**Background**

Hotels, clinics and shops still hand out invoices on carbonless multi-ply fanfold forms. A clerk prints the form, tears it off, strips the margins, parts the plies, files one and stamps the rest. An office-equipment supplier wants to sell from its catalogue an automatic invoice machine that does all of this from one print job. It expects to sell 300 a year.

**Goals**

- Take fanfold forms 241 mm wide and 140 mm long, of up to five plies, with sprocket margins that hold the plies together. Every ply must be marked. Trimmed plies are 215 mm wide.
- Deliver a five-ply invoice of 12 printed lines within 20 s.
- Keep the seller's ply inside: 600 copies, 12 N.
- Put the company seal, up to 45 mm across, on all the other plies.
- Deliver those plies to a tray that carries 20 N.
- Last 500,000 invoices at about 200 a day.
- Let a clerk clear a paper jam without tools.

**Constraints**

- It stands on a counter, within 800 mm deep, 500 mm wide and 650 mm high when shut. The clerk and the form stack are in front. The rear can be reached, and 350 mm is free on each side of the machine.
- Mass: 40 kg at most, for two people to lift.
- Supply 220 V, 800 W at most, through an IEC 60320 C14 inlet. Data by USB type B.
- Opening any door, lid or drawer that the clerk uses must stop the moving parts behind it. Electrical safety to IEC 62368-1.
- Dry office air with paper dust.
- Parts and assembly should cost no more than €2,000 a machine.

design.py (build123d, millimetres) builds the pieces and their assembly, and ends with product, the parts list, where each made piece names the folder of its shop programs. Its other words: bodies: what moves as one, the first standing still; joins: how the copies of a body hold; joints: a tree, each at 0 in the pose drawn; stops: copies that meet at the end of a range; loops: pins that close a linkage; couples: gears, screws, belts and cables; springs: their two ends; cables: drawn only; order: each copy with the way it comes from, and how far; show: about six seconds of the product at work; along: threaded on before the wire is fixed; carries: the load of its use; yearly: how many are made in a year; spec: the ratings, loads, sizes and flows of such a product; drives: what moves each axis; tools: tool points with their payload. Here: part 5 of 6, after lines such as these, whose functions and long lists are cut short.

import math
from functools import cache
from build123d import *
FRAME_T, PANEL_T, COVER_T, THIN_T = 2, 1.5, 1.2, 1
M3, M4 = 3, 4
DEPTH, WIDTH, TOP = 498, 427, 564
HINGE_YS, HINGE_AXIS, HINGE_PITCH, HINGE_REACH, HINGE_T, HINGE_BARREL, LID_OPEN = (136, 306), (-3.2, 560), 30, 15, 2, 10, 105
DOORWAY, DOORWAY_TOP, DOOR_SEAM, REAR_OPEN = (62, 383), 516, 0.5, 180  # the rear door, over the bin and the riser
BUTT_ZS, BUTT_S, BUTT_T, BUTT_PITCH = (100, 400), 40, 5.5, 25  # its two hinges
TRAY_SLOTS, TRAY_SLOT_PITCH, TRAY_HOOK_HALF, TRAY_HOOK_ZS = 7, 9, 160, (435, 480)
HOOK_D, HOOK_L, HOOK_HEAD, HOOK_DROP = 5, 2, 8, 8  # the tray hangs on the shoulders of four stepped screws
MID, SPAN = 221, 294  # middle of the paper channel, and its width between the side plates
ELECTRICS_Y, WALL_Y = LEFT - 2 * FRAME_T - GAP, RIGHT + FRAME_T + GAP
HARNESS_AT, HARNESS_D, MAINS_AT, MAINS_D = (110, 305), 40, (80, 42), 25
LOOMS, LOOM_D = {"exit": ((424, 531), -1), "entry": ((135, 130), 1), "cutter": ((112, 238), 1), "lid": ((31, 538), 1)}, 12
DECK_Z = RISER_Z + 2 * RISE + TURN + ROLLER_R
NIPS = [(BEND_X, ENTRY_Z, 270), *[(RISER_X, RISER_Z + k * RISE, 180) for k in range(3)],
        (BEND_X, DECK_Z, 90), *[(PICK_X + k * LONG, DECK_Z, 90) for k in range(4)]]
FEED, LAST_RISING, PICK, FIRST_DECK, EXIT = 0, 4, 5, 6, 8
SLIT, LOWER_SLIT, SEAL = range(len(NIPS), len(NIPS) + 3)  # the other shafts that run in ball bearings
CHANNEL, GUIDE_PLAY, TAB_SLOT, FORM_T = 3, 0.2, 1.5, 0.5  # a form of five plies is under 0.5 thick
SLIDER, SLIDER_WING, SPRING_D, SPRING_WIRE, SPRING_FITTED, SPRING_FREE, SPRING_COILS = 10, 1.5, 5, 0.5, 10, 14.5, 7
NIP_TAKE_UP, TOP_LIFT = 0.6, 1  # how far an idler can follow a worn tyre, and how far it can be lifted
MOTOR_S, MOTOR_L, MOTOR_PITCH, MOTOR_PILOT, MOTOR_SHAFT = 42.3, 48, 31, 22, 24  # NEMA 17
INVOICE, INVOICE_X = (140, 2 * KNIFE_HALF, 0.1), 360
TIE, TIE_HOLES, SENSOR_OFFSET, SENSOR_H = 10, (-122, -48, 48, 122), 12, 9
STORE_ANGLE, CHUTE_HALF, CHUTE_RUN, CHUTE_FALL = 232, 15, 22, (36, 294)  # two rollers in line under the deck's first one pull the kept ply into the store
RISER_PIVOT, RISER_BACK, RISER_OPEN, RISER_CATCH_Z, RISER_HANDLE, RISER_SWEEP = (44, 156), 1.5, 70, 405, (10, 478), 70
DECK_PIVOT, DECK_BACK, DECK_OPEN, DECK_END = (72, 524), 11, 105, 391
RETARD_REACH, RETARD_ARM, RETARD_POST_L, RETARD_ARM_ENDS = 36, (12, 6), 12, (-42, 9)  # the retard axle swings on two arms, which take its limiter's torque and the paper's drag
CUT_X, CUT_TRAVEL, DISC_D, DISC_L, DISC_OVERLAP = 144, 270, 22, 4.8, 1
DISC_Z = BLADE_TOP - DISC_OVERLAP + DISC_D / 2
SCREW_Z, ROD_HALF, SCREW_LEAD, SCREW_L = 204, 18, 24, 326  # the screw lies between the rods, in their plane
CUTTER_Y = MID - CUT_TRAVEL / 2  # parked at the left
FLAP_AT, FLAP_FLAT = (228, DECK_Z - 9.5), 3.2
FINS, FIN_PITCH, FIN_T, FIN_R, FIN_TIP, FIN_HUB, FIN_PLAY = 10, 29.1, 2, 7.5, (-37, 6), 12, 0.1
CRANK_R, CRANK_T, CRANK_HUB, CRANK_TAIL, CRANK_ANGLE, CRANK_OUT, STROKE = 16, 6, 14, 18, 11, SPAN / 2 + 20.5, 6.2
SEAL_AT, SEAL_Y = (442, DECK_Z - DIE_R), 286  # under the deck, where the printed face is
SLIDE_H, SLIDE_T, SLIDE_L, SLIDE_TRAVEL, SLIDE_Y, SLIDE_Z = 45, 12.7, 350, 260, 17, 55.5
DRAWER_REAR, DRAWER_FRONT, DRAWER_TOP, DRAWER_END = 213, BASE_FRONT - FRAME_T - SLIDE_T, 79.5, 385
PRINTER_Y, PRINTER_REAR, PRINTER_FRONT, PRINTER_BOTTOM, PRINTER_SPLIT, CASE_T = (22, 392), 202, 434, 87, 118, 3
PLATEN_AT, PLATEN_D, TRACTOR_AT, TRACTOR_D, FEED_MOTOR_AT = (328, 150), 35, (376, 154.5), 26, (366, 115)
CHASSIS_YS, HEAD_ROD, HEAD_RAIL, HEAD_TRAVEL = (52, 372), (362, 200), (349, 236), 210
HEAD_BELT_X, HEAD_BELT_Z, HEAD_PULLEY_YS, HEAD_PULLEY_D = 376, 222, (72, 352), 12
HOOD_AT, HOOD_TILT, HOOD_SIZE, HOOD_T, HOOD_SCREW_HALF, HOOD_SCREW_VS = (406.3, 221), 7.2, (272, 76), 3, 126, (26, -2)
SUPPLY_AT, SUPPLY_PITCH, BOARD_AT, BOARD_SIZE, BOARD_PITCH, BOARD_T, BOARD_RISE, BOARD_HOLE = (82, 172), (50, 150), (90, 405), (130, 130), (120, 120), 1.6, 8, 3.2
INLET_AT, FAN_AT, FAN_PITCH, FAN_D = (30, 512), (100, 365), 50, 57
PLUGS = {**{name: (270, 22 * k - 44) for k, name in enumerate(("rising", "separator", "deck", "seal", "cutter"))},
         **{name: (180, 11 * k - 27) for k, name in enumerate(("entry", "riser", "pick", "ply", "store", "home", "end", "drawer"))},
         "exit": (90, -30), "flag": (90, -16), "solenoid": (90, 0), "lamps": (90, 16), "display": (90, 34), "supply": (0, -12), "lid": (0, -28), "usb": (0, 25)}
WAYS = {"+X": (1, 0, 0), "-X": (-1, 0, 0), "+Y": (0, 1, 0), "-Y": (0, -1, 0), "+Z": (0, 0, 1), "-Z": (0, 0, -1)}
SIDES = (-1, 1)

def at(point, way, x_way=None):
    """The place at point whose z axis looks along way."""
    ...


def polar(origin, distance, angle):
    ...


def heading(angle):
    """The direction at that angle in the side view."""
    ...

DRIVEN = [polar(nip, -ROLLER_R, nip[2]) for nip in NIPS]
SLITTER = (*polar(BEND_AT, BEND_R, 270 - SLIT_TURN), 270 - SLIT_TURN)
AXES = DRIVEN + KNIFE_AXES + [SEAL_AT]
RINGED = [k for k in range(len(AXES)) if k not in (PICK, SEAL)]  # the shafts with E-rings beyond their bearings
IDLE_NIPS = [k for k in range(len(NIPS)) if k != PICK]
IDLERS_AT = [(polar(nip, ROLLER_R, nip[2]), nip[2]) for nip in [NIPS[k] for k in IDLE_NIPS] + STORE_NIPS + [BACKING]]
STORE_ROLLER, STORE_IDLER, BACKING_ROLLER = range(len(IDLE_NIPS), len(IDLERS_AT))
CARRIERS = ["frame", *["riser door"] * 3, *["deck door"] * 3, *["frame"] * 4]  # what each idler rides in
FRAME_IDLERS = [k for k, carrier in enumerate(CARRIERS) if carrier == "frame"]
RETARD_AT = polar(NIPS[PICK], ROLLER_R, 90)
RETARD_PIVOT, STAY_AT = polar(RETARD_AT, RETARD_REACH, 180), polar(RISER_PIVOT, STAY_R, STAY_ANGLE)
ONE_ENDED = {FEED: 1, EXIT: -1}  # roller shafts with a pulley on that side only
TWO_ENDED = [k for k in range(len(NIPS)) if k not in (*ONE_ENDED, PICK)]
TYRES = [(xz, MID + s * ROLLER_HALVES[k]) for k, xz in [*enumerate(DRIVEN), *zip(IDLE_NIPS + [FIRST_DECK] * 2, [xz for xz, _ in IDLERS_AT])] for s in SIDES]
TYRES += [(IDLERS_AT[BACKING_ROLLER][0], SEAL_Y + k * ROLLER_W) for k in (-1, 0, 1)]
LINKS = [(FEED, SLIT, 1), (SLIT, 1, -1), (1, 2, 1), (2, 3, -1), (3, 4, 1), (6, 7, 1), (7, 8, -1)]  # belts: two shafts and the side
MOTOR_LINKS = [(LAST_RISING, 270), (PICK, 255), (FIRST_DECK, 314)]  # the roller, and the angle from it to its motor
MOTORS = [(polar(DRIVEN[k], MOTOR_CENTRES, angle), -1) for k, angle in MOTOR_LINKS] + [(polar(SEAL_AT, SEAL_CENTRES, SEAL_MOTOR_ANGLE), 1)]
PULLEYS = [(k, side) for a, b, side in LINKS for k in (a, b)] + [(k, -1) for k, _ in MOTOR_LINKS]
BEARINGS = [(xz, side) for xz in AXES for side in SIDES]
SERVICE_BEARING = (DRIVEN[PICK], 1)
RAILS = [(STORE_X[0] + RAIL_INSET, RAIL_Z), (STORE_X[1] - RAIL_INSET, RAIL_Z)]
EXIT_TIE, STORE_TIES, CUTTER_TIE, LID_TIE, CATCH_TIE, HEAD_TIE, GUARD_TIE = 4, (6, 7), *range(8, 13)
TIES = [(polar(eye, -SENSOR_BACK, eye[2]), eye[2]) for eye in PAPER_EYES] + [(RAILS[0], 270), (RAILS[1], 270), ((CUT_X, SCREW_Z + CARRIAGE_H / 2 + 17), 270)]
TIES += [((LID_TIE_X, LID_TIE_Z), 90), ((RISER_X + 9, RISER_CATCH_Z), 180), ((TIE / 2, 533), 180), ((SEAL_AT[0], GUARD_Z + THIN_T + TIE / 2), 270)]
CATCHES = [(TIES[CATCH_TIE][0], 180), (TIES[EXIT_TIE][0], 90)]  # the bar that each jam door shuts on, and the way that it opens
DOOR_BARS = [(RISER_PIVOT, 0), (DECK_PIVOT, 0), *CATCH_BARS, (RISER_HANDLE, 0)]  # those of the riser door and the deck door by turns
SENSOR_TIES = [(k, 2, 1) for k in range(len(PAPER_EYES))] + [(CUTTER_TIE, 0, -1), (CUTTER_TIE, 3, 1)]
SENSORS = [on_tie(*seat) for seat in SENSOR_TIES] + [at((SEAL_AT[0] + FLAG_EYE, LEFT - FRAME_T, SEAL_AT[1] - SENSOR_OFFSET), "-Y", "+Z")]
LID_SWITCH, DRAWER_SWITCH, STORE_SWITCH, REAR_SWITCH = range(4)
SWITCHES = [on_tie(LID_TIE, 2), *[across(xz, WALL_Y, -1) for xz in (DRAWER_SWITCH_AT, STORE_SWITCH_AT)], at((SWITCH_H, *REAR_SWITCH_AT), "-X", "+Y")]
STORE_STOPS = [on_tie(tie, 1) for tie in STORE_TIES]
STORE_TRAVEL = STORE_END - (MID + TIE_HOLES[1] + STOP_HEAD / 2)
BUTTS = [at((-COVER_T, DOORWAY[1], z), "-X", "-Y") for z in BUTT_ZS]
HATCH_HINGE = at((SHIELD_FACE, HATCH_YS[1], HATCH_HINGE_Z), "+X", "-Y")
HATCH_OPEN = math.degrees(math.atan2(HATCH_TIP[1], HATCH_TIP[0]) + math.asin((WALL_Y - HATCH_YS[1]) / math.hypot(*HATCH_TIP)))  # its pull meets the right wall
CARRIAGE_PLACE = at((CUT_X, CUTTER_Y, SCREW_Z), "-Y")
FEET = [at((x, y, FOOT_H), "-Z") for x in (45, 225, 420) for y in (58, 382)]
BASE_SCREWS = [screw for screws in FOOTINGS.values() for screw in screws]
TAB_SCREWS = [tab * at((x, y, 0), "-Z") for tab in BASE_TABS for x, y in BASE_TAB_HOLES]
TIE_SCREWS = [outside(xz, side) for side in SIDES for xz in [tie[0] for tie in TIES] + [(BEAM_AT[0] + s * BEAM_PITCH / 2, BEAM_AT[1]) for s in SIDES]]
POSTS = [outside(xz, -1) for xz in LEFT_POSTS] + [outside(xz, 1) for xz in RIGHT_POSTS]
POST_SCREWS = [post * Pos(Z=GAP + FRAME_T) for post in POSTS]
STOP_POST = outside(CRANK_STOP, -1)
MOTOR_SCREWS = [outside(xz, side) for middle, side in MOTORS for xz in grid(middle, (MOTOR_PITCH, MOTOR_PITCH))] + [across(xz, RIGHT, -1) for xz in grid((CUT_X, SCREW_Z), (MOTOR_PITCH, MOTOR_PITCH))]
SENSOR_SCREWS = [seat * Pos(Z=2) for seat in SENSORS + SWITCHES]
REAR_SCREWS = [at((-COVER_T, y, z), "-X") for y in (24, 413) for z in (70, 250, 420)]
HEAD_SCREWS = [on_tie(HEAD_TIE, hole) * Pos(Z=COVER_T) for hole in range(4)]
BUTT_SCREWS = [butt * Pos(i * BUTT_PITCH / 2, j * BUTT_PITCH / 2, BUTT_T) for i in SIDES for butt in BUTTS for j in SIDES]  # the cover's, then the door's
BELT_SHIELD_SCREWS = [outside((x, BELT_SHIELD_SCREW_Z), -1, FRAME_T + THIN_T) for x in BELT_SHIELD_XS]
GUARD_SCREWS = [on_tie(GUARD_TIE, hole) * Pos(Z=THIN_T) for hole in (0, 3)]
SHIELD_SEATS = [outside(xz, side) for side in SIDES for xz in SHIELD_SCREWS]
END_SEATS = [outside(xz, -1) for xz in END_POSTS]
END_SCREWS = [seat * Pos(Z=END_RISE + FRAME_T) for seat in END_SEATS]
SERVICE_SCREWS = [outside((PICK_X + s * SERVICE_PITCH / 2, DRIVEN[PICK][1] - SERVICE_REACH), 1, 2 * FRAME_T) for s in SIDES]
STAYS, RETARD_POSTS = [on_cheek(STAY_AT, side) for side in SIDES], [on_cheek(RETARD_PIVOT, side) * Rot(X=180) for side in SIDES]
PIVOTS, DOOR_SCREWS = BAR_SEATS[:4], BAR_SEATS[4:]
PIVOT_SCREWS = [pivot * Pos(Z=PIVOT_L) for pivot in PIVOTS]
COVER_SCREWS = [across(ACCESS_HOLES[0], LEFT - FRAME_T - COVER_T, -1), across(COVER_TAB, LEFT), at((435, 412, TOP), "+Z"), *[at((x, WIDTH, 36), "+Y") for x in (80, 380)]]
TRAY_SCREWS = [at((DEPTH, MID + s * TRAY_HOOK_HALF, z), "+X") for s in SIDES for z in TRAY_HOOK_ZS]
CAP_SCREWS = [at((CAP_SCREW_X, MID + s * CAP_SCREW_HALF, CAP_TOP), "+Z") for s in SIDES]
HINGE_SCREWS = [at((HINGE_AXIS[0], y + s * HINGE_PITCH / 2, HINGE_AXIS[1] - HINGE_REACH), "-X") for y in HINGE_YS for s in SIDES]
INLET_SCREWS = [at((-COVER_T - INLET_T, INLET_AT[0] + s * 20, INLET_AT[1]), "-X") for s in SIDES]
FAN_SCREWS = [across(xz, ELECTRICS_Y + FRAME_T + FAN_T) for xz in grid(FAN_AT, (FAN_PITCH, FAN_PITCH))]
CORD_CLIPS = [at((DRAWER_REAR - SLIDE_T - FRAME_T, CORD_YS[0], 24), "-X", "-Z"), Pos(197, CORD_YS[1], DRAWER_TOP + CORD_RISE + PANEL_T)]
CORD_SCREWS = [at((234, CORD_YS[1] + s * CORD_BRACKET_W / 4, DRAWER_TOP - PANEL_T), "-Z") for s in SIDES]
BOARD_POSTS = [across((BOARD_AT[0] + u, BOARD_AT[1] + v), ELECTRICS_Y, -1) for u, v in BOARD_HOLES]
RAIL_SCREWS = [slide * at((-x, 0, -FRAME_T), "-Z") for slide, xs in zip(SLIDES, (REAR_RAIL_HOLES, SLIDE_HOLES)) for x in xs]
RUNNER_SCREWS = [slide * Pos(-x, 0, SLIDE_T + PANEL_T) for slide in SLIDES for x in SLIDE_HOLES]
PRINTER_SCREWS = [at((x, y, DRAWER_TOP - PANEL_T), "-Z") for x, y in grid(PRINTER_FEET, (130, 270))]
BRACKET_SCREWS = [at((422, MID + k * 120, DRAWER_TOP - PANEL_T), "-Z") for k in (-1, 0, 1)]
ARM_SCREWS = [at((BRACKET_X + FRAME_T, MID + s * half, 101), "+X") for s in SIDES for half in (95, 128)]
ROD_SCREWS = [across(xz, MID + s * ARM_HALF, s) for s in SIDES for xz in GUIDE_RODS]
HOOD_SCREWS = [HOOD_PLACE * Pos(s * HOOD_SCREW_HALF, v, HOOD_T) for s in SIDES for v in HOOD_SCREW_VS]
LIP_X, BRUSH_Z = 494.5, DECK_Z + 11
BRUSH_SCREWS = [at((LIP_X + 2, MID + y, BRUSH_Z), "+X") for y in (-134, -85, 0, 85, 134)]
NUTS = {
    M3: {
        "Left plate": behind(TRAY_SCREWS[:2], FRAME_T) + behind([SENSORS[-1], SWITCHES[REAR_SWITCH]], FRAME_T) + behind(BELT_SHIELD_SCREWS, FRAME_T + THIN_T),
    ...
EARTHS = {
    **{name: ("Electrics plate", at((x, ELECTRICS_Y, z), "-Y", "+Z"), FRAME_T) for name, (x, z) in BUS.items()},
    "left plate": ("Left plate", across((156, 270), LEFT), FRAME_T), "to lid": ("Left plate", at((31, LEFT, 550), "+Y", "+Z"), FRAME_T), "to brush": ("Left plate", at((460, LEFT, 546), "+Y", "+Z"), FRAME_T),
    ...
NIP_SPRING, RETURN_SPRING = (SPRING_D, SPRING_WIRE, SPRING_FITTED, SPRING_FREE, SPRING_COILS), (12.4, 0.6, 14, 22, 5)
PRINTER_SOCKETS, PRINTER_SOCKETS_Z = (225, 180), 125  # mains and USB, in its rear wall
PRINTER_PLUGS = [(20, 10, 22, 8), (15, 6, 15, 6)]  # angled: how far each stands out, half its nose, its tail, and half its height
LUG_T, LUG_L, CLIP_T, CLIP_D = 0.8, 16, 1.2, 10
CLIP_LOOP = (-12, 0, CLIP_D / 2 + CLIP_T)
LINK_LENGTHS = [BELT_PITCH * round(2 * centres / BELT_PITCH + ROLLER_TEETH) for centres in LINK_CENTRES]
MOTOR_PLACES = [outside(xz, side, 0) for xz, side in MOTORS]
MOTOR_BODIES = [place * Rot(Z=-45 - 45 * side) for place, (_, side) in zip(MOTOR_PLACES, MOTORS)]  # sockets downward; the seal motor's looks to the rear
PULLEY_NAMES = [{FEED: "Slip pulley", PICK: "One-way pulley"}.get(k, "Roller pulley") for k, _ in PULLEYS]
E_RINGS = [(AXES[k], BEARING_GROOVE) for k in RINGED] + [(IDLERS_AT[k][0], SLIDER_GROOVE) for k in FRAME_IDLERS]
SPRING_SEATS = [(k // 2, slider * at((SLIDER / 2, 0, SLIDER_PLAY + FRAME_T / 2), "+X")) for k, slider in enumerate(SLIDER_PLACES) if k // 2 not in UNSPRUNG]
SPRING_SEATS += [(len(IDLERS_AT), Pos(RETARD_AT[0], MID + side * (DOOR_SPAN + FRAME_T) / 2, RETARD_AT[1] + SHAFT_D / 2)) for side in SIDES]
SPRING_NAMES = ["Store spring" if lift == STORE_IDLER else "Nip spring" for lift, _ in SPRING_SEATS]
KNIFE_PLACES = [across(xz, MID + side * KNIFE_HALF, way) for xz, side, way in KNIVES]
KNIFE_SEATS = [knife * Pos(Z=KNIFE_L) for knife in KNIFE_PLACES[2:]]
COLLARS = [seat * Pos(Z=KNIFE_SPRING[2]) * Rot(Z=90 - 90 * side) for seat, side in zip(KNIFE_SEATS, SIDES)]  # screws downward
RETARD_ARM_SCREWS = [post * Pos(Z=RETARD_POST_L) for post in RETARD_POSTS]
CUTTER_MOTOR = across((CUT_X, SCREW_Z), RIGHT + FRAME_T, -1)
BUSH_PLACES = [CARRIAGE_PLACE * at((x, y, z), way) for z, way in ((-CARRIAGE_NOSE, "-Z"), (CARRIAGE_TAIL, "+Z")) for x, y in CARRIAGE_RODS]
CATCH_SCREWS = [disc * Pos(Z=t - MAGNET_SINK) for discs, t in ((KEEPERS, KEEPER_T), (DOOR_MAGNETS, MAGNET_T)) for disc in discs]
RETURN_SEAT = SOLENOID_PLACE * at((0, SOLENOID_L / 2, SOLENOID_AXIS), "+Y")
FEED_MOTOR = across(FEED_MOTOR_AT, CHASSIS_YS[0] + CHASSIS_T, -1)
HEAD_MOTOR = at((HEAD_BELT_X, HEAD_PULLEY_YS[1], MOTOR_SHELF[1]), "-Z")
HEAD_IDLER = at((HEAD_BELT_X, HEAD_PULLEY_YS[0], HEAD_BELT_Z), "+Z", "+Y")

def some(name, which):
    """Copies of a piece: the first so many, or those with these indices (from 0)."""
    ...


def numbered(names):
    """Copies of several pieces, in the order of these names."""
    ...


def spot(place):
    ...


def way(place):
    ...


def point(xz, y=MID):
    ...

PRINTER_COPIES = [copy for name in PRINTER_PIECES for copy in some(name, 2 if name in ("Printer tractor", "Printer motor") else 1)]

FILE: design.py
# The nine driven rollers, from the printer to the tray, then the two shafts of the slitter
ROLLERS = ["feed roller", "lower riser roller", "middle riser roller", "upper riser roller", "rising transport", "separator", "deck transport", "middle deck roller", "exit roller", "upper knives", "lower knives"]
IDLERS = ["feed idler", "lower riser idler", "middle riser idler", "upper riser idler", "top idler", "first deck idler", "middle deck idler", "exit idler", "store roller", "store idler", "backing roller"]
DOORS = ["riser door", "deck door"]
LIFTS = [f"{name} lift" for name in IDLERS + ["retard roller"]]  # the paper lifts each against its springs or its weight
LIFT_CARRIERS = CARRIERS + ["deck door"]
ROTORS = ["rising motor", "separator motor", "deck motor", "seal motor"]
ROLLER_SHAFTS = numbered(["End shaft" if k in ONE_ENDED else "Drive shaft" if k in TWO_ENDED else "Separator shaft" for k in range(len(NIPS))] + ["Upper knife shaft", "Lower knife shaft"])
IDLER_SHAFTS = numbered(["Idler shaft" if carrier == "frame" else "Door shaft" for carrier in CARRIERS])
LINK_BELTS, PULLEY_COPIES, SPRING_COPIES = numbered([f"Belt {length}" for length in LINK_LENGTHS]), numbered(PULLEY_NAMES), numbered(SPRING_NAMES)


def pair(name, k):
    """The left and the right copy on the k-th shaft."""
    return some(name, (2 * k, 2 * k + 1))


def tyres(xz):
    """The tyres on the shaft at that place."""
    return some("Tyre", [n for n, (own, _) in enumerate(TYRES) if own == xz])


def e_rings(xz):
    """The E-rings on the shaft at that place."""
    return [copy for n, (own, _) in enumerate(E_RINGS) if own == xz for copy in pair("E-ring", n)]


def nuts(sheet):
    """A sheet's self-clinching nuts: each copy with its place."""
    return [(f"Clinch nut M{d}-{n + 1}", place) for d in NUTS for n, (own, place) in enumerate((own, place) for own in NUTS[d] for place in NUTS[d][own]) if own == sheet]


def earth(name):
    """An earth point's stud, lug and nut."""
    return [f"Earth {piece}-{list(EARTHS).index(name) + 1}" for piece in ("stud", "lug", "nut")]


def roller_pulley(k, side):
    return PULLEY_COPIES[PULLEYS.index((k, side))]


KNIFE_SETS = {SLIT: pair("Slitter knife", 0) + some("Knife set screw, thread lock", 2), LOWER_SLIT: some("Set collar", 2) + some("Collar set screw, thread lock", 2)}
SPRUNG_KNIVES = ["left lower knife", "right lower knife"]  # each slides on the lower shaft, and yields to paper that gets between the shearing faces


def roller_body(k):
    own = [n for n, (roller, _) in enumerate(PULLEYS) if roller == k]
    return [ROLLER_SHAFTS[k], *tyres(AXES[k]), *e_rings(AXES[k]), *pair("Bearing inner ring", k), *[PULLEY_COPIES[n] for n in own], *some("Pulley set screw, thread lock", own), *KNIFE_SETS.get(k, [])]


STAY_PIECES = ("Stay sleeve", "Stay washer", "Stay spring", "Stay cap")
DOOR_CHEEKS, DOOR_GUIDES, CHEEK_INSERTS = ("Riser cheek", "Deck cheek"), ("Outer guide-1", "Upper deck guide-1"), ("Stay nut", "Retard post")
DOOR_EXTRAS = (["Margin deflector-1", *[copy for name in ("Stay pad", *STAY_PIECES, "Stay screw, thread lock") for copy in some(name, 2)]], some("Retard arm screw, thread lock", 2))


def door_screws(n):
    return [k for k in range(len(DOOR_SCREWS)) if k // 2 % 2 == n]


def door_body(n):
    return [*some(DOOR_CHEEKS[n], 2), DOOR_GUIDES[n], *some("Door bar", range(n, len(DOOR_BARS), 2)), *some("Door screw, thread lock", door_screws(n)),
            *pair("Pivot sleeve", n), *pair("Pivot screw, thread lock", n), *pair("Door magnet", n), *pair("Catch screw, thread lock", n + 2), *some(CHEEK_INSERTS[n], 2), *DOOR_EXTRAS[n]]


PRINTER_BODIES = {
    "platen": ["Printer platen-1", "Printer knob-1"], "tractors": ["Printer tractor shaft-1"], "feed motor": ["Printer feed rotor-1"],
    "print head": ["Printer carriage-1", "Printer head-1"], "head motor": ["Printer carriage rotor-1"], "head pulley": ["Printer idler pulley-1"],
}
BODIES = {
    "frame": ["Base-1"],
    **{name: roller_body(k) for k, name in enumerate(ROLLERS)},
    **{name: [copy] for name, copy in zip(SPRUNG_KNIVES, pair("Slitter knife", 1))},
    **{name: door_body(n) for n, name in enumerate(DOORS)},
    **{name: [IDLER_SHAFTS[k], *tyres(IDLERS_AT[k][0]), *e_rings(IDLERS_AT[k][0])] for k, name in enumerate(IDLERS)},
    **{name: [f"{piece}-{k + 1}" for piece in ("Stepper shaft", "Motor pulley", "Motor set screw, thread lock")] for k, name in enumerate(ROTORS)},
    **{name: pair("Slider", k) for k, name in enumerate(LIFTS[:-1])},
    LIFTS[-1]: ["Retard axle-1", "Retard hub-1", "Retard set screw, thread lock-1", *some("Retard arm", 2), *some("Retard arm set screw, thread lock", 2)],
    "retard roller": ["Retard tyre-1"],
    "cutter": ["Cutter carriage-1", *some("Carriage bush", 4), "Lead nut-1", *some("Nut screw, locking patch", 2), "Disc pin-1", "Wave spring-1", "Thrust washer-1"],
    "cutter disc": ["Cutter disc-1", "Disc bush-1"],
    "lead screw": ["Lead screw-1"],
    "plunger": ["Solenoid plunger-1", "Crank pin-1"],
    "diverter": ["Diverter shaft-1", *some("Diverter fin", FINS), "Diverter crank-1", "Crank set screw, thread lock-1"],
    "seal": ["Seal shaft-1", "Seal drum-1", "Oil felt-1", "Die ring-1", "Oiler-1", "Seal die-1", *some("Die screw, locking patch", 2), "Drum set screw, thread lock-1", "Home flag-1",
             "Flag set screw, thread lock-1", "Seal pulley-1", f"Pulley set screw, thread lock-{len(PULLEYS) + 1}", *pair("Bearing inner ring", SEAL)],
    "drawer": ["Drawer-1", *earth("drawer"), *dict(nuts("Guide bracket")), "Drawer front-1", *some("Front stud", 2), *some("Front nut", 2),
               "Cord bracket-1", *dict(nuts("Cord bracket")), *some("Cord screw, thread lock", 2), "Cord clip-2", "Clip screw-2", "Mains plug-1", "USB plug-1",
               *some("Slide runner", 2), *some("Runner screw, thread lock", 6), "Guide bracket-1", *some("Bracket screw, thread lock", 3), "Left arm-1", "Right arm-1", *some("Arm screw, thread lock", 4),
               *some("Guide rod", 3), *some("Rod screw, thread lock", 6), "Printer hood-1", *some("Hood screw", 4), *some("Printer screw", 4),
               *[copy for copy in PRINTER_COPIES if not any(copy in body for body in PRINTER_BODIES.values())]],
    **PRINTER_BODIES,
    "invoice": ["Invoice-1"],
    "store": ["Store box-1", "Store left end-1", "Store right end-1"],
    "cutter hatch": ["Cutter hatch-1", *dict(nuts("Cutter hatch")), "Door hinge flap-3", *some("Door hinge screw", (10, 11))],
    "tray": ["Tray-1"],
    "rear door": ["Rear door-1", *dict(nuts("Rear door")), *some("Door hinge flap", 2), *some("Door hinge screw", range(4, 8)),
                  *some("Rear door magnet", 2), *some("Rear magnet screw, thread lock", 2)],
    "lid": ["Lid-1", *earth("lid"), *some("Hinge flap", 2), *some("Lid stud", 4), *some("Lid nut", 4), *some("Lid pad", 2)],
}

PLATES = ["Left plate-1", "Right plate-1"]
JOINS = [
    *[[tyre, shaft_copy, "press"] for shaft_copy, xz in zip(ROLLER_SHAFTS, DRIVEN) for tyre in tyres(xz)],
    *[[tyre, shaft_copy, "press"] for shaft_copy, (xz, _) in zip(IDLER_SHAFTS, IDLERS_AT) for tyre in tyres(xz)],
    *[[f"Bearing outer ring-{k + 1}", "Bearing plate-1" if bearing == SERVICE_BEARING else PLATES[k % 2], "press"] for k, bearing in enumerate(BEARINGS)],
    *[[bush, plate, "press"] for bush, plate in zip(some("Diverter bush", 2) + ["Lead screw bush-1"], PLATES + ["End plate-1"])],
    *[[bush, "Cutter carriage-1", "press"] for bush in some("Carriage bush", 4)],
    ["Disc bush-1", "Cutter disc-1", "press"],
    *[[ring, rod_copy, "press"] for ring, rod_copy in zip(some("Buffer", 4), some("Cutter rod", 2) * 2)],
    *[[stud, "Lid-1", "press"] for stud in some("Lid stud", 4)],
    *[[stud, "Drawer front-1", "press"] for stud in some("Front stud", 2)],
    *[[pad, "Lid-1", "glue"] for pad in some("Lid pad", 2)],
    ["Seal pane-1", "Seal cover-1", "glue"],
    *[[post, "Left cover-1", "press"] for post in some("Display post", 4)],
    *[[insert, cheek, "press"] for names in zip(CHEEK_INSERTS, DOOR_CHEEKS) for insert, cheek in zip(*[some(name, 2) for name in names])],
    *[[end, "Store box-1", "weld"] for end in ("Store left end-1", "Store right end-1")],
    *[[nut_copy, f"{sheet}-1", "press"] for sheet in {**NUTS[M3], **NUTS[M4]} for nut_copy, _ in nuts(sheet)],
    *[[earth(name)[0], f"{sheet}-1", "press"] for name, (sheet, _, _) in EARTHS.items()],
    *[[plug_copy, "Printer upper case-1", "press"] for plug_copy in ("Mains plug-1", "USB plug-1")],
    ["Crank pin-1", "Solenoid plunger-1", "press"], ["Inlet boot-1", "Mains inlet-1", "press"], ["Oiler-1", "Seal drum-1", "press"],
    ["Waste bin-1", "Base-1", "rests"],
]


def hinge(name, where, axis=(0, 1, 0), on="frame", **more):
    return {"name": name, "type": "hinge", "on": on, "moves": name, "at": where, "axis": axis, **more}


def slide(name, where, axis, travel, on="frame", **more):
    return {"name": name, "type": "slide", "on": on, "moves": name, "at": where, "axis": axis, "range": travel, **more}


JOINTS = [
    slide("drawer", [DRAWER_FRONT, MID, SLIDE_Z], (0, -1, 0), [0, SLIDE_TRAVEL]),
    slide("print head", point(HEAD_ROD), (0, 1, 0), [-HEAD_TRAVEL / 2, HEAD_TRAVEL / 2], "drawer"),

    hinge("head motor", spot(HEAD_MOTOR), (0, 0, -1), "drawer"),
    hinge("head pulley", spot(HEAD_IDLER), (0, 0, -1), "drawer"),
    hinge("platen", point(PLATEN_AT), (0, -1, 0), "drawer"),
    hinge("tractors", point(TRACTOR_AT), (0, -1, 0), "drawer"),
    hinge("feed motor", spot(FEED_MOTOR), (0, -1, 0), "drawer"),
    *[hinge(name, point(xz)) for name, xz in zip(ROLLERS, AXES)],
    *[slide(name, spot(knife), way(knife), [0, FORM_T], "lower knives", holds_by="load") for name, knife in zip(SPRUNG_KNIVES, KNIFE_PLACES[2:])],
    hinge("lid", point(HINGE_AXIS), (0, -1, 0), range=[0, LID_OPEN], holds_by=["Hinge leaf-1", "Hinge flap-1"]),
    hinge("rear door", spot(BUTTS[0] * Pos(Z=BUTT_T)), (0, 0, -1), range=[0, REAR_OPEN], holds_by=["Door hinge leaf-1", "Door hinge flap-1"]),  # held shut by its two magnets
    hinge("cutter hatch", spot(HATCH_HINGE * Pos(Z=BUTT_T)), (0, 0, 1), range=[0, HATCH_OPEN], after={"drawer": SLIDE_TRAVEL}, holds_by=["Door hinge leaf-3", "Door hinge flap-3"]),
    # Two magnets keep each jam door shut against its nip springs. The riser door's stays hold it at any angle; the deck door's weight keeps it open
    hinge("riser door", point(RISER_PIVOT), (0, -1, 0), range=[0, RISER_OPEN], after={"rear door": REAR_OPEN}, holds_by=["Stay washer-1", "Left plate-1"]),
    hinge("deck door", point(DECK_PIVOT), (0, -1, 0), range=[0, DECK_OPEN], after={"lid": LID_OPEN}, holds_by="hand"),
    *[slide(name, point(xz), heading(angle), [0, TOP_LIFT if k == LAST_RISING else FORM_T], LIFT_CARRIERS[k], holds_by="load", **({"after": {LIFTS[STORE_IDLER]: FORM_T}} if k == STORE_ROLLER else {}))
      for k, (name, (xz, angle)) in enumerate(zip(LIFTS, IDLERS_AT))],
    hinge(LIFTS[-1], point(RETARD_PIVOT), (0, -1, 0), "deck door", range=[0, math.degrees(FORM_T / RETARD_REACH)], holds_by="load"),
    *[hinge(name, point(xz), on=lift) for name, lift, (xz, _) in zip(IDLERS, LIFTS, IDLERS_AT)],
    *[hinge(name, spot(place)) for name, place in zip(ROTORS, MOTOR_PLACES)],
    hinge("retard roller", point(RETARD_AT), on=LIFTS[-1]),
    slide("cutter", spot(CARRIAGE_PLACE), (0, 1, 0), [0, CUT_TRAVEL]),
    hinge("cutter disc", [CUT_X, CUTTER_Y, DISC_Z], (-1, 0, 0), "cutter"),
    hinge("lead screw", spot(CUTTER_MOTOR)),
    slide("plunger", spot(RETURN_SEAT), (0, 0, -1), [0, STROKE]),
    hinge("diverter", point(FLAP_AT), range=[0, 2 * CRANK_ANGLE]),
    hinge("seal", point(SEAL_AT, SEAL_Y)),
    slide("invoice", [INVOICE_X, MID, DECK_Z], (1, 0, 0), [0, 210], loose=True),
    slide("store", point(RAILS[0]), (0, -1, 0), [0, STORE_TRAVEL]),  # held shut by its magnet
    slide("tray", [DEPTH, MID, TRAY_HOOK_ZS[0]], (0, 0, 1), [0, HOOK_DROP + (HOOK_HEAD - HOOK_D) / 2 + 1], holds_by="hand"),  # lifted in its keyholes, it comes off forward
]
STOPS = [
    {"joint": "diverter", "at": 0, "between": ["Diverter crank-1", f"Post-{len(POSTS) + 1}"]},
    {"joint": "store", "at": STORE_TRAVEL, "between": ["Store right end-1", "Stop screw, thread lock-1"]},
    {"joint": "tray", "at": 0, "between": ["Tray-1", "Tray screw-1"]},
    {"joint": "rear door", "at": 0, "between": ["Rear door-1", "Left plate-1"]},
    *[{"joint": name, "at": 0, "between": [pair("Door magnet", n)[0], pair("Keeper", n)[0]]} for n, name in enumerate(DOORS)],
    {"joint": "riser door", "at": RISER_OPEN, "between": ["Stay sleeve-1", "Left plate-1"]},
    {"joint": "deck door", "at": DECK_OPEN, "between": ["Deck cheek-1", f"Tie bar-{LID_TIE + 1}"]},
    {"joint": "cutter hatch", "at": 0, "between": ["Cutter hatch-1", f"Tie bar-{CUTTER_TIE + 1}"]},
    {"joint": "cutter hatch", "at": HATCH_OPEN, "between": ["Cutter hatch-1", "Right wall-1"]},
]


def belt_couple(follows, drive, wheels, band):
    return {"follows": follows, "drive": drive, "between": wheels, "belt": band}


def rolling(follows, follower_at, drive, driver_at):
    return {"follows": follows, "drive": drive, "between": [tyres(follower_at)[0], tyres(driver_at)[0]], "friction": True}


def link_couple(a, b, side, band):
    follower, driver = (b, a) if FIRST_DECK <= a < EXIT else (a, b)
    return belt_couple(ROLLERS[follower], ROLLERS[driver], [roller_pulley(follower, side), roller_pulley(driver, side)], band)


COUPLES = [
    *[belt_couple(ROTORS[n], ROLLERS[k], [f"Motor pulley-{n + 1}", roller_pulley(k, -1)], f"Motor belt-{n + 1}") for n, (k, _) in enumerate(MOTOR_LINKS)],
    belt_couple("seal motor", "seal", ["Motor pulley-4", "Seal pulley-1"], "Seal belt-1"),
    *[link_couple(*LINKS[n], LINK_BELTS[n]) for n in (4, 3, 2, 1, 0, 5, 6)],
    {"follows": "lower knives", "drive": "upper knives", "between": ["Slitter knife-3", "Slitter knife-1"], "friction": True},
    *[rolling(IDLERS[n], IDLERS_AT[n][0], ROLLERS[k], DRIVEN[k]) for n, k in enumerate(IDLE_NIPS + [FIRST_DECK])],
    rolling(IDLERS[STORE_IDLER], IDLERS_AT[STORE_IDLER][0], IDLERS[STORE_ROLLER], IDLERS_AT[STORE_ROLLER][0]),
    {"follows": "retard roller", "drive": "separator", "between": ["Retard tyre-1", tyres(DRIVEN[PICK])[0]], "friction": True},
    {"follows": "lead screw", "drive": "cutter", "ratio": -360 / SCREW_LEAD, "between": ["Lead screw-1", "Lead nut-1"], "unit": True},
    belt_couple("feed motor", "platen", ["Printer feed rotor-1", "Printer platen-1"], "Printer platen belt-1"),
    belt_couple("tractors", "platen", ["Printer tractor shaft-1", "Printer platen-1"], "Printer tractor belt-1"),
    {**belt_couple("head motor", "print head", ["Printer carriage rotor-1", "Printer carriage-1"], "Printer carriage belt-1"), "ratio": 360 / (math.pi * HEAD_PULLEY_D)},
    belt_couple("head pulley", "head motor", ["Printer idler pulley-1", "Printer carriage rotor-1"], "Printer carriage belt-1"),
]


SPRINGS = [{"copy": copy, "from": [LIFTS[lift], spot(seat)], "to": [LIFT_CARRIERS[lift], spot(seat * Pos(Z=SPRING_FITTED))]} for copy, (lift, seat) in zip(SPRING_COPIES, SPRING_SEATS)]
SPRINGS += [{"copy": copy, "from": [name, spot(seat)], "to": ["lower knives", spot(collar)]} for copy, name, seat, collar in zip(some("Knife spring", 2), SPRUNG_KNIVES, KNIFE_SEATS, COLLARS)]
SPRINGS += [{"copy": "Return spring-1", "from": ["frame", spot(RETURN_SEAT)], "to": ["plunger", spot(RETURN_SEAT * Pos(Z=RETURN_SPRING[2]))]}]


def drive(joint, by, rated, peak, speed):
    return {"joint": joint, "by": by, "rated": rated, "peak": peak, "speed": speed}


# In microsteps at 1.5 A the 0.55 N m motors hold 0.39
DRIVES = [
    drive("print head", ["Printer motor-2", "Printer carriage rotor-1"], 12, 20, 500),
    drive("platen", ["Printer motor-1", "Printer feed rotor-1"], 0.2, 0.45, 390),
    *[drive(ROLLERS[k], [f"Stepper motor-{n + 1}", f"Stepper shaft-{n + 1}"], 0.4, 0.58, 1700) for n, (k, _) in enumerate(MOTOR_LINKS)],
    drive("seal", ["Stepper motor-4", "Stepper shaft-4"], 0.6, 0.97, 540),
    drive("cutter", ["Cutter motor-1", "Lead screw-1"], 25, 40, 300),
    drive("plunger", ["Solenoid frame-1", "Solenoid plunger-1"], 4, 10, 100),
]


def put(copies, side=None, travel=25, **more):
    """A step of the assembly: the copies come in from that side."""
    step = {"put": [copies] if isinstance(copies, str) else copies, **more}
    return {**step, "from": WAYS.get(side, side), "travel": travel} if side else step


def drive_in(name, places, which=None, travel=14):
    """Screws go in along their axes, those that look one way in one step."""
    steps = {}
    for k in range(len(places)) if which is None else which:
        steps.setdefault(tuple(way(places[k])), []).append(f"{name}-{k + 1}")
    return [put(copies, side, travel) for side, copies in steps.items()]


def set_in(name, sides):
    """Set screws go into the pulleys' hubs, outside the cheeks."""
    return [put(some(name, [k for k, own in enumerate(sides) if own == side]), path=[[10, 0, 0], [0, 40 * side, 0]]) for side in SIDES]


def group(name, *steps):
    return {"group": name, "steps": list(steps)}


def fitted(sheet):
    """A sheet, its self-clinching nuts and its earth points."""
    ways, points = {}, {}
    for copy, place in nuts(sheet):
        ways.setdefault(tuple(way(place)), []).append(copy)
    for name, (own, seat, _) in EARTHS.items():
        if own == sheet:
            points.setdefault(tuple(way(seat)), []).append(earth(name))
    steps = [put(f"{sheet}-1"), *[put(copies, side, 3) for side, copies in ways.items()]]
    for side, sets in points.items():
        studs, lugs, flange_nuts = map(list, zip(*sets))
        steps += [put(studs, tuple(-v for v in side), 10), put(lugs, side, 10), put(flange_nuts, side, 10)]
    return steps


def from_both_ends(copies, travel=170):
    return [put(copy, side, travel) for copy, side in zip(copies, ("-Y", "+Y"))]


def idler_steps(k):
    """A door's sliders go on their shaft first; the frame's go in from outside, later."""
    return [put(IDLER_SHAFTS[k]), *[put(wheel, "+Y", 230) for wheel in tyres(IDLERS_AT[k][0])], *([] if k in FRAME_IDLERS else from_both_ends(pair("Slider", k), 12))]


def shaft_end_steps():
    """Bearings and sliders go over the shafts' ends into the closed frame, and the E-rings are pushed on beyond them."""
    steps = []
    for n, side in enumerate(SIDES):
        steps += [*[put(bearing_rings(2 * k + n), (0, side, 0), 30) for k in RINGED], put(some("Slider", [2 * k + n for k in FRAME_IDLERS]), (0, side, 0), 12),
                  put(some("E-ring", range(n, 2 * len(E_RINGS), 2)), path=[[-10, 0, 0], [0, 30 * side, 0]])]
    return steps


def spring_steps(carrier):
    """Once a slider stands in its window, its spring is squeezed and slipped in from outside, between pip and tang."""
    own = [copy for copy, (lift, _) in zip(SPRING_COPIES, SPRING_SEATS) if LIFT_CARRIERS[lift] == carrier]
    return [put(copies, path=[[0, 5 * side, 0], [-20, 0, 0], [0, 30 * side, 0]]) for copies, side in zip((own[::2], own[1::2]), SIDES)]


def tie_steps(k):
    """A tie bar with its sensors, its switch or its keepers."""
    seats = [(f"Sensor-{n + 1}", n) for n, seat in enumerate(SENSOR_TIES) if seat[0] == k] + [(f"Interlock switch-{LID_SWITCH + 1}", len(SENSORS) + LID_SWITCH)] * (k == LID_TIE)
    steps = [put(f"Tie bar-{k + 1}")]
    if seats:
        steps += [put([copy for copy, _ in seats], heading(TIES[k][1])), *drive_in("Sensor screw", SENSOR_SCREWS, [n for _, n in seats])]
    for n, tie in enumerate((CATCH_TIE, EXIT_TIE)):
        if tie == k:
            steps += [put(pair("Keeper", n), heading(CATCHES[n][1])), *drive_in("Catch screw, thread lock", CATCH_SCREWS, (2 * n, 2 * n + 1))]
    return steps


def switch_steps(n):
    return [put(f"Interlock switch-{n + 1}", tuple(way(SWITCHES[n]))), *drive_in("Sensor screw", SENSOR_SCREWS, [len(SENSORS) + n])]


def door_steps(n):
    """A jam door is nested and closed as the mechanism is."""
    outward, inward = heading(CATCHES[n][1]), heading(CATCHES[n][1] + 180)
    idlers = [put("@" + name, outward) for name, carrier in zip(IDLERS + ["retard"], LIFT_CARRIERS) if carrier == DOORS[n]]
    return [put(DOOR_GUIDES[n]), *idlers, put(some("Door bar", range(n, len(DOOR_BARS), 2)), outward), *([] if n else [put("Margin deflector-1", outward, 40)]),
            *from_both_ends([f"@{DOORS[n]} cheek {k}" for k in (1, 2)], 14),
            *drive_in("Door screw, thread lock", DOOR_SCREWS, door_screws(n)), *spring_steps(DOORS[n]), put(pair("Door magnet", n), inward, 10),
            *drive_in("Catch screw, thread lock", CATCH_SCREWS, (2 * n + 4, 2 * n + 5)), *(drive_in("Retard arm screw, thread lock", RETARD_ARM_SCREWS) if n else [])]


def bearing_rings(k):
    return some("Bearing outer ring", [k]) + some("Bearing inner ring", [k])


def cheek_steps(side):
    """A side plate with its bush, grommets and motors, and the bearings of separator and seal."""
    n, inward = side > 0, (0, -side, 0)
    return [*fitted(("Left plate", "Right plate")[n]), *[put(bearing_rings(k), inward) for k, bearing in enumerate(BEARINGS) if bearing[1] == side and k // 2 not in RINGED and bearing != SERVICE_BEARING],
            put(f"Diverter bush-{n + 1}", inward), put([f"Harness grommet-{n + 2}", *some("Loom grommet", [k for k, (_, own) in enumerate(LOOMS.values()) if own == side])], inward),
            *[step for k, (_, motor_side) in enumerate(MOTORS) if motor_side == side for step in
              (put([f"Stepper motor-{k + 1}", f"Stepper shaft-{k + 1}"], inward, 40), *drive_in("Motor screw, thread lock", MOTOR_SCREWS, range(4 * k, 4 * k + 4)))]]


FITTED_TIES = [k for k in range(len(TIES)) if len(tie_steps(k)) > 1]
BELT_SETS = [(band, [roller_pulley(a, side), roller_pulley(b, side)], side) for band, (a, b, side) in zip(LINK_BELTS, LINKS)]
BELT_SETS += [(f"Motor belt-{n + 1}", [f"Motor pulley-{n + 1}", roller_pulley(k, -1)], -1) for n, (k, _) in enumerate(MOTOR_LINKS)] + [("Seal belt-1", ["Motor pulley-4", "Seal pulley-1"], 1)]
INWARD = [heading(nip[2] + 180) for nip in NIPS]
# The lower knives stay loose, and drawn back, until their shaft has its bearings
KNIFE_STEPS = {SLIT: [*from_both_ends(pair("Slitter knife", 0), 90), put(some("Knife set screw, thread lock", 2), "+X")],
               LOWER_SLIT: [step for copies in (some("Set collar", 2), some("Knife spring", 2), pair("Slitter knife", 1)) for step in from_both_ends(copies, 90)]}
ORDER = [
    *[group(name, put(ROLLER_SHAFTS[k]), *from_both_ends(tyres(AXES[k]), 200), *KNIFE_STEPS.get(k, [])) for k, name in enumerate(ROLLERS)],
    *[group(name, *idler_steps(k)) for k, name in enumerate(IDLERS)],
    *[group(f"tie {k + 1}", *tie_steps(k)) for k in FITTED_TIES],
    group("retard", put("Retard axle-1"), put(["Retard hub-1", "Retard tyre-1"], "+Y", 190), put("Retard set screw, thread lock-1", "+Z"),
          *from_both_ends(some("Retard arm", 2), 20), put(some("Retard arm set screw, thread lock", 2), "+X")),
    *[group(f"{name} cheek {k}", put(f"{DOOR_CHEEKS[n]}-{k}"), put(f"{CHEEK_INSERTS[n]}-{k}", (0, side * (2 * n - 1), 0), 14)) for n, name in enumerate(DOORS) for k, side in zip((1, 2), SIDES)],
    *[group(name, *door_steps(n)) for n, name in enumerate(DOORS)],
    group("seal", put("Seal shaft-1"), put("Seal drum-1", "+Y", 170), put("Drum set screw, thread lock-1", "+X"), put("Oiler-1", "+Z"), put(["Oil felt-1", "Die ring-1"], "-Z"), put("Seal die-1", "-Z"),
          put(some("Die screw, locking patch", 2), "-Z")),
    group("diverter", put("Diverter shaft-1"), *[put(fin, "+Y", 310) for fin in some("Diverter fin", FINS)]),
    *[group(f"drive {n + 1}", put(wheels), put(band, in_place="wound")) for n, (band, wheels, _) in enumerate(BELT_SETS)],
    group("blade", put("Blade beam-1"), put("Fixed blade-1", "+Z"), put(some("Blade screw, thread lock", 4), "+Z")),
    group("cutter disc", put("Cutter disc-1"), put("Disc bush-1", "-X")),
    group("cutter", put("Cutter carriage-1"), *drive_in("Carriage bush", BUSH_PLACES), put("Lead nut-1", "-Y"), put(some("Nut screw, locking patch", 2), "-Y"),
          *[put(copy, "+X") for copy in ("Wave spring-1", "Thrust washer-1", "@cutter disc", "Disc pin-1")],
          put(some("Cutter rod", 2), "+Y", 60), put(some("Buffer", 2), "-Y"), put(some("Buffer", (2, 3)), "+Y")),
    group("exit guide", put("Exit guide-1"), put("Static brush-1", "+X"), put(some("Brush screw", len(BRUSH_SCREWS)), "+X"), put(some("Brush nut", len(BRUSH_SCREWS)), "-X", 8)),
    group("left cheek", *cheek_steps(-1), put("Solenoid frame-1", "-Y"), put(some("Solenoid screw, thread lock", 2), "+Y"),
          put(f"Sensor-{len(SENSORS)}", "-Y"), put(f"Sensor screw-{len(SENSORS)}", "-Y"), *switch_steps(REAR_SWITCH), *drive_in("End post", END_SEATS)),
    group("right cheek", *cheek_steps(1), put(["Cutter motor-1", "Lead screw-1"], "+Y", 340), *drive_in("Motor screw, thread lock", MOTOR_SCREWS, range(16, 20))),
    group("end plate", put("End plate-1"), put("Lead screw bush-1", "+Y")),
    group("bearing plate", put("Bearing plate-1"), put(bearing_rings(BEARINGS.index(SERVICE_BEARING)), "-Y")),
    group("cutter hatch", *fitted("Cutter hatch"), put(["Door hinge leaf-3", "Door hinge flap-3"], "+X"), put(some("Door hinge screw", (10, 11)), "+X")),
    group("cutter hood", *fitted("Cutter hood"), put("@cutter hatch", "+X", 40), put(some("Door hinge screw", (8, 9)), "+X")),
    group("store", put("Store box-1"), put("Store left end-1", "-Y"), put("Store right end-1", "+Y")),
    group("right belt floor", *fitted("Right belt floor")),
    group("electrics", *fitted("Electrics plate"), put(["Harness grommet-1", "Mains grommet-1"], "-Y"), put("Fan-1", "+Y"), *drive_in("Fan screw", FAN_SCREWS, travel=33), put("Power supply-1", "-Y"),
          put(some("Supply screw", 4), "+Y"), put("USB hub-1", "-Y"), put(some("Hub screw", 2), "+Y"), put(some("Board post", len(BOARD_POSTS)), "-Y"), put("Controller board-1", "-Y"),
          put(some("Board screw", len(BOARD_POSTS)), "-Y")),
    group("wall", *fitted("Right wall"), *[put(copy, "-Y") for copy in ("Magnet spacer-1", "Store magnet-1", "Magnet screw-1")], *switch_steps(DRAWER_SWITCH), *switch_steps(STORE_SWITCH),
          put("@right belt floor", "-Y"), put(some("Floor screw", (3, 4)), "+Y")),
    group("mechanism",
          # the fixed guides, rollers and bars are nested in a fixture, and the two cheeks close on their ends
          put("Inner guide-1"), *[put("@" + ROLLERS[k], INWARD[k]) for k in range(PICK + 1)], put("@upper knives", heading(SLITTER[2] + 180)),
          put("Slitter guide-1", "-Z"), put("@lower knives", heading(SLITTER[2])),
          put("Lower deck guide-1", "-Z"), *[put("@" + ROLLERS[k], INWARD[k]) for k in range(FIRST_DECK, len(NIPS))], put("@exit guide", "+Z"), put("@seal", "-Z", 60), put("@diverter", "+Y", 350),
          put("Entry guide-1", "+X", 60), put("Entry guide-2", "+X", 60), *[put(copy, heading(STORE_ANGLE)) for copy in ("@" + IDLERS[STORE_ROLLER], "Store chute-1", "Store apron-1")],
          *[put("@" + name, heading(IDLERS_AT[k][1])) for k, name in enumerate(IDLERS) if CARRIERS[k] == "frame" and k != STORE_ROLLER],
          put("@blade", "+Y", 310), put("@cutter", "-Y", 340), put("Bay wall-1", "+Y", 310), put(f"@tie {CATCH_TIE + 1}", "+X"),
          *[put(f"@tie {k + 1}" if k in FITTED_TIES else f"Tie bar-{k + 1}", "+Y", 310) for k in range(len(TIES)) if k != CATCH_TIE],
          put("@left cheek", "-Y", 80), put("@right cheek", "+Y", 360), *drive_in("Tie screw, thread lock", TIE_SCREWS),
          put("@end plate", "-Y"), *drive_in("End screw, thread lock", END_SCREWS), put("@bearing plate", "+Y"), *drive_in("Bearing plate screw", SERVICE_SCREWS),
          *shaft_end_steps(), *spring_steps("frame"), put(some("Collar set screw, thread lock", 2), "-Z"), put("Return spring-1", "+Z"), put("Solenoid plunger-1", "+Z", 50),
          put("@riser door", "-X", 100), put("@deck door", "+Z", 70), *drive_in("Pivot sleeve", PIVOTS), *drive_in("Pivot screw, thread lock", PIVOT_SCREWS, travel=20),
          put(some("Stay pad", 2), "-X", 30), *[step for name in (*STAY_PIECES, "Stay screw, thread lock") for step in drive_in(name, STAYS, travel=30)],
          put("@cutter hood", path=[[0, 0, 2], [170, 0, 0]]), *drive_in("Cutter hood screw", SHIELD_SEATS), put("Seal guard-1", "-Z", 100), *drive_in("Guard screw", GUARD_SCREWS),
          *[put(f"@drive {n + 1}", (0, side, 0), 30) for n, (_, _, side) in enumerate(BELT_SETS)],
          *set_in("Pulley set screw, thread lock", [side for _, side in PULLEYS] + [1]), *set_in("Motor set screw, thread lock", [side for _, side in MOTORS]),
          put("Home flag-1", "-Y"), put("Flag set screw, thread lock-1", "+X"), put("Diverter crank-1", "-Y"), put("Crank set screw, thread lock-1", "+Z"), put("Crank pin-1", "-Y"),
          *drive_in("Post", POSTS + [STOP_POST]), put("Left belt floor-1", "-Y", 80), put(some("Floor screw", 3), "-Y", 70), put("Belt shield-1", "-Y"), *drive_in("Shield screw", BELT_SHIELD_SCREWS, travel=35),
          put("@electrics", "-Y", 60), put("@wall", "+Y", 40), *drive_in("Post screw", POST_SCREWS), put("@store", "-Y", 400), *drive_in("Stop screw, thread lock", STORE_STOPS, travel=130)),
    group("printer", put(PRINTER_COPIES), put("Printer hood-1", heading(HOOD_TILT)), *drive_in("Hood screw", HOOD_SCREWS), put(["Mains plug-1", "USB plug-1"], "-X")),
    group("rod guide", *fitted("Guide bracket"), put(["Left arm-1", "Right arm-1"], "+X"), *drive_in("Arm screw, thread lock", ARM_SCREWS), put(some("Guide rod", 3), "+Z", 60), *drive_in("Rod screw, thread lock", ROD_SCREWS)),
    group("drawer front", put("Drawer front-1"), put(some("Front stud", 2), "-Y")),
    group("cord bracket", *fitted("Cord bracket"), put("Cord clip-2", "+Z"), put("Clip screw-2", "+Z")),
    group("drawer", *fitted("Drawer"), put("@drawer front", "-Y"), put(some("Front nut", 2), "+Y"),
          put(["Slide rail-1", "Slide runner-1"], "-X"), put(["Slide rail-2", "Slide runner-2"], "+X"), *drive_in("Runner screw, thread lock", RUNNER_SCREWS),
          put("@cord bracket", "+Z"), *drive_in("Cord screw, thread lock", CORD_SCREWS),
          put("@rod guide", "+Z"), *drive_in("Bracket screw, thread lock", BRACKET_SCREWS), put("@printer", "+Z", 60), *drive_in("Printer screw", PRINTER_SCREWS)),
    group("left cover", *fitted("Left cover"), put(some("Display post", 4), "-Y"), put("Display-1", "+Y"), put(some("Display screw", 4), "+Y"),
          put(["Green lamp-1", "Yellow lamp-1", "Red lamp-1"], "-Y", 45), put(some("Lamp nut", 3), "+Y", 40)),
    group("right cover", *fitted("Right cover")),
    group("seal cover", put("Seal cover-1"), put("Seal pane-1", "-Z")),
    group("rear cover", *fitted("Rear cover"), put("Mains inlet-1", "-X", 40), *drive_in("Inlet screw", INLET_SCREWS), put("Inlet boot-1", "+X", 40)),
    group("rear door", *fitted("Rear door"), put(some("Rear door magnet", 2), "+X"), put(some("Rear magnet screw, thread lock", 2), "+X"),
          *[put([f"Door hinge leaf-{k}", f"Door hinge flap-{k}"], "-X") for k in (1, 2)], *drive_in("Door hinge screw", BUTT_SCREWS, range(4, 8))),
    group("lid", *fitted("Lid"), put(some("Lid stud", 4), "+Z"), *[put([f"Hinge leaf-{k}", f"Hinge flap-{k}"], "-Z") for k in (1, 2)], put(some("Lid nut", 4), "-Z"), put(some("Lid pad", 2), "-Z")),
    group("slide bracket", *fitted("Slide bracket"), put("Cord clip-1", "-X"), put("Clip screw-1", "-X")),
    *fitted("Base"), put(some("Base tab", 2), "-Z"), *drive_in("Tab screw", TAB_SCREWS), put(some("Foot", len(FEET)), "-Z"), put(some("Foot screw", len(FEET)), "-Z"),
    put("@mechanism", "+Z", 90), put("@slide bracket", path=[[0, 0, 20], [0, -400, 0]]), *drive_in("Base screw", BASE_SCREWS),
    put("@drawer", "-Y", 400), *drive_in("Rail screw, thread lock", RAIL_SCREWS, range(3), 220), *drive_in("Rail screw, thread lock", RAIL_SCREWS, range(3, 6)),
    put("@left cover", "-Y", 90), put("@right cover", "+Y", 70), *drive_in("Cover screw", COVER_SCREWS),
    put("@rear cover", "-X", 50), *drive_in("Rear screw", REAR_SCREWS), *drive_in("Head screw", HEAD_SCREWS), put("Waste bin-1", "-X", 150),
    put("@rear door", "-X"), *drive_in("Door hinge screw", BUTT_SCREWS, range(4)), put("@lid", path=[[0, 0, 12], [-40, 0, 0]]), *drive_in("Hinge screw", HINGE_SCREWS),
    put("@seal cover", "+Z", 60), *drive_in("Seal cover screw", CAP_SCREWS), put("Invoice-1", "+X", 220), *drive_in("Tray screw", TRAY_SCREWS), put("Tray-1", path=[[0, 0, HOOK_DROP], [40, 0, 0]]),
]


def lead(d, finish, *corners, on="frame"):
    """A cable along a line of corners, each rounded to three diameters where there is room."""
    spots = [Vector(corner) for corner in corners]
    legs = [b - a for a, b in zip(spots, spots[1:])]
    through = [(spots[0], legs[0])]
    for k, (before, after) in enumerate(zip(legs, legs[1:])):
        room = min(before.length * (0.95 if k == 0 else 0.48), after.length * (0.95 if k == len(legs) - 2 else 0.48))
        reach = min(room, 3.2 * d * math.tan(math.radians(before.get_angle(after)) / 2) + 1)
        through += [(spots[k + 1] - before.normalized() * reach, before), (spots[k + 1] + after.normalized() * reach, after)]
    through.append((spots[-1], legs[-1]))
    return {"d": d, "finish": finish, "through": [[on, [round(v, 2) for v in where], [round(v, 4) for v in along.normalized()]] for where, along in through]}


PLUG_Y = ELECTRICS_Y - BOARD_RISE - BOARD_T - 3


def plug(name, out=12):
    """A lead's end in its plug on the controller, and its first corner."""
    angle, along = PLUGS[name]
    edge = (BOARD_AT[0] + along, BOARD_AT[1]) if angle % 180 else (BOARD_AT[0], BOARD_AT[1] + along)
    return [point(polar(edge, BOARD_SIZE[0] / 2 + more, angle), PLUG_Y) for more in (-3, out)]


def motor_lead(k, name, turn_y, *onward):
    """From its driver through the harness grommets to a motor's socket."""
    lane = polar(HARNESS_AT, 10.5, 150 - 30 * k)
    socket = (MOTOR_BODIES + [CUTTER_MOTOR])[k] * at((0, -MOTOR_S / 2 - 5, 4.5 - MOTOR_L), "-Y")
    return lead(4, "grey rubber", *plug(name, 9), point(lane, 21), point(lane, turn_y), *onward, spot(socket * Pos(Z=14)), spot(socket))

def harness_lead(name, turn_y, *onward):
    """From the controller's rear edge through the harness grommets to a sensor or switch."""
    k = round((PLUGS[name][1] - PLUGS["entry"][1]) / 11)
    start, (x, _, z) = plug(name, 9)
    lane, y = (HARNESS_AT[0] - 10.5 + 3 * k, HARNESS_AT[1] - 1), PLUG_Y - 2.7 * k
    return lead(2.5, "black rubber", start, (x, PLUG_Y, z), (x, y, z - 20), (x, y, lane[1]), point(lane, y), point(lane, turn_y), *onward)


def sensor_end(k, beside=0):
    """The last corner of a lead, and its end at the tip or the side of a sensor or switch."""
    seat = (SENSORS + SWITCHES)[k] * (at((SENSOR_OFFSET, 5 * beside, 4), (0, beside, 0)) if beside else at((SENSOR_OFFSET + 8, 0, 4), "+X"))
    return spot(seat * Pos(Z=9)), spot(seat)


def terminal(k, drop=10):
    """A screw of the supply (live, neutral, earth, three minus, three plus), and the corner under it."""
    x, z = SUPPLY_AT[0] - 38 + 9.5 * k, SUPPLY_AT[1] - 105.5
    return (x, ELECTRICS_Y - 12, z), (x, ELECTRICS_Y - 12, z - drop)


def low_way(dx, dz, turn_y):
    """Through the mains grommet."""
    return [point((MAINS_AT[0] + dx, MAINS_AT[1] + dz), y) for y in (24, turn_y)]


def loom_way(name, dz, *ys):
    """Through a loom grommet, above or below its middle."""
    (x, z), _ = LOOMS[name]
    return [(x, y, z + dz) for y in ys]


def lug_end(name, out=14):
    """A wire's end in its lug, and the corner before it."""
    seat = EARTHS[name][1]
    return [spot(seat * Pos(-LUG_L - more, 0, 2)) for more in (0, out)]


def earth_wire(start, end, *corners):
    return lead(2.8, EARTH_WIRE, *lug_end(start), *corners, *lug_end(end)[::-1])


EARTH_WIRE, INLET_X, INLET_TAB_Z = "green plastic", 27.5, INLET_AT[1] - 12
GAP_Y, OUTER_Y, LEFT_GAP_Y, REAR_GAP_Y = WALL_Y - 3, WALL_Y + 6, ELECTRICS_Y + 17, ELECTRICS_Y + 15  # leads run outside the right belts, outside the right wall, and in the left gap
FAN_LEAD_X = 100  # the fan's lead rises well ahead of the left pulleys


def switch_wire(k, s):
    """To one terminal of a switch: from the right gap, or for the rear door's from the left one. The store's wires go round the outside of the right wall."""
    x, y, z = sensor_end(len(SENSORS) + k, -1 if k == STORE_SWITCH else 1)[1]
    if k == LID_SWITCH:
        through = loom_way("lid", 1.5 * s, GAP_Y, y + 3 * s)
        return [*through, (through[1][0], y + 3 * s, z), (x, y + 3 * s, z)]
    if k == REAR_SWITCH:
        return [(x, REAR_GAP_Y + 1.5 * s, 262), (x, y + 2 * s, 215), (x, y + 2 * s, z)]
    if k == STORE_SWITCH:
        return [(x + 4 * s, OUTER_Y, z - 30), (x + 4 * s, y, z - 18), (x + 4 * s, y, z)]
    return [(x + 4 * s, GAP_Y, 99 + 1.5 * s), (x + 4 * s, y, z)]


def chain_lane(s, *ys):
    """One of the interlock chain's three ways through the harness grommets."""
    return [point((HARNESS_AT[0] + 3 * s, HARNESS_AT[1] - (7 if s else 11)), y) for y in ys]


def chain_end(s, turn_y):
    """From the controller's front edge through the harness grommets to one of the gaps."""
    return [*[(x, y, z + 2.5 * s) for x, y, z in plug("lid", 8)], (163, 14 + 1.5 * s, 330), *chain_lane(s, 14, turn_y)]


def drawer_cord(d, finish, start, lane, angle, *onward):
    """A lead to the drawer. It is clamped on the frame and on the drawer, and rolls between the two clips in a loop that is as long with the drawer out as shut."""
    u, v = polar((0, 0), (CLIP_D - d) / 2, angle)
    (x, y, z), (x2, y2, z2) = [Vector(spot(clip * Pos(CLIP_LOOP))) + Vector(u, 0, s * v) for clip, s in zip(CORD_CLIPS, SIDES)]
    turn = y2 + 18 + (z2 - z) / 2  # with the drawer shut, the loop's bend lies beyond the drawer's clip
    cord = lead(d, finish, *start, *low_way(*lane, LEFT_GAP_Y + lane[0]), (130, LEFT_GAP_Y + lane[0], 30 + lane[1]), (x - 6, LEFT_GAP_Y + lane[0], 30 + lane[1]), (x, y - 40, z),
                (x, turn, z), ((x + x2) / 2, turn, (z + z2) / 2))
    cord["through"] += lead(d, finish, (x2, y2 + 18, z2), (x2, y2 - 18, z2), *onward, on="drawer")["through"]
    return cord


def plug_tail(k):
    """The last corner of a lead, and its end in the tail of the printer's plug."""
    out, _, tail, _ = PRINTER_PLUGS[k]
    return [(PRINTER_REAR - out / 2, PRINTER_SOCKETS[k] + tail + more, PRINTER_SOCKETS_Z) for more in (12, 0)]


PRINTER_LEAD = drawer_cord(6, "black rubber", terminal(0.5, 20), (-4, -3), 200, *plug_tail(0))
# Rails. 220 V: fused, switched inlet (4 A) by a sheathed lead to the supply's L and N screws, and from there by a three-core lead to the printer. Earth: inlet to a stud of its own on the electrics
# plate; from seven more studs there to rear cover, left plate, supply, left cover, base, drawer and, by that lead's third core and the printer's inlet, the printer's chassis;
# from two more on the left plate to lid and static brush; from one more on the base to the right cover.
# 24 V 8.8 A: supply to the fan and the controller (fuse 6.3 A); through the switches of lid, store, drawer and rear door in series, each of which so cuts every drive but the printer's, to five
# TMC2209 drivers with heat sinks (1.5 A a phase, half that at rest) and the solenoid (0.5 A, by a MOSFET). The seal motor faces the other way from the three feed motors,
# and has a direction line of its own. 5 V 0.5 A: the controller's converter to its logic, nine sensors,
# the drawer switch's second pole and the display; the three lamps are switched low-side on 24 V. The printer drives its own two motors and its head from its own supply.
# USB: host to hub, hub to controller and printer. A lead of several cores is drawn as one, without its plugs
CABLES = [
    lead(6, "black rubber", (INLET_X, INLET_AT[0] - 3.5, INLET_TAB_Z), (INLET_X, INLET_AT[0] - 3.5, 476), (9, 7, 440), (9, 7, 90), (14, 24, 48), *terminal(0.5, 20)[::-1]),
    lead(2.8, EARTH_WIRE, (INLET_X, INLET_AT[0] + 7, INLET_TAB_Z), (INLET_X, INLET_AT[0] + 7, 480), *lug_end("inlet")[::-1]),
    lead(2.8, EARTH_WIRE, *lug_end("to rear cover", 20), (14, 36, 474), (14, 32, 446), *lug_end("rear cover")[::-1]),
    earth_wire("to left plate", "left plate", (150, 22, 270), (150, 22, 297), (118.5, 22, 297), (118.5, 90, 297)),
    lead(2.8, EARTH_WIRE, *lug_end("to supply"), *terminal(2, 46)[::-1]),
    earth_wire("to left cover", "left cover", (118, 23, 20), (118, 23, 46)),
    earth_wire("to base", "base", (130, 27, 20), *low_way(2, -6, LEFT_GAP_Y)),
    earth_wire("right cover", "to right cover"),
    lead(1.5, "black rubber", *lug_end("to brush", 8), (464, 92, 526), (488, 92, 526), (LIP_X - THIN_T - 2.4, 92, BRUSH_Z)),
    # The lid's braid hangs in a loop, and is still slack with the hinges on their stops
    {"d": 3, "finish": "tin", "through": [*lead(3, "", *lug_end("to lid", 16), (31, 135, 518), (34, 135, 545), (38, 122, 552))["through"], ["lid", lug_end("lid")[0], [-1, 0, 0]]]},
    PRINTER_LEAD,
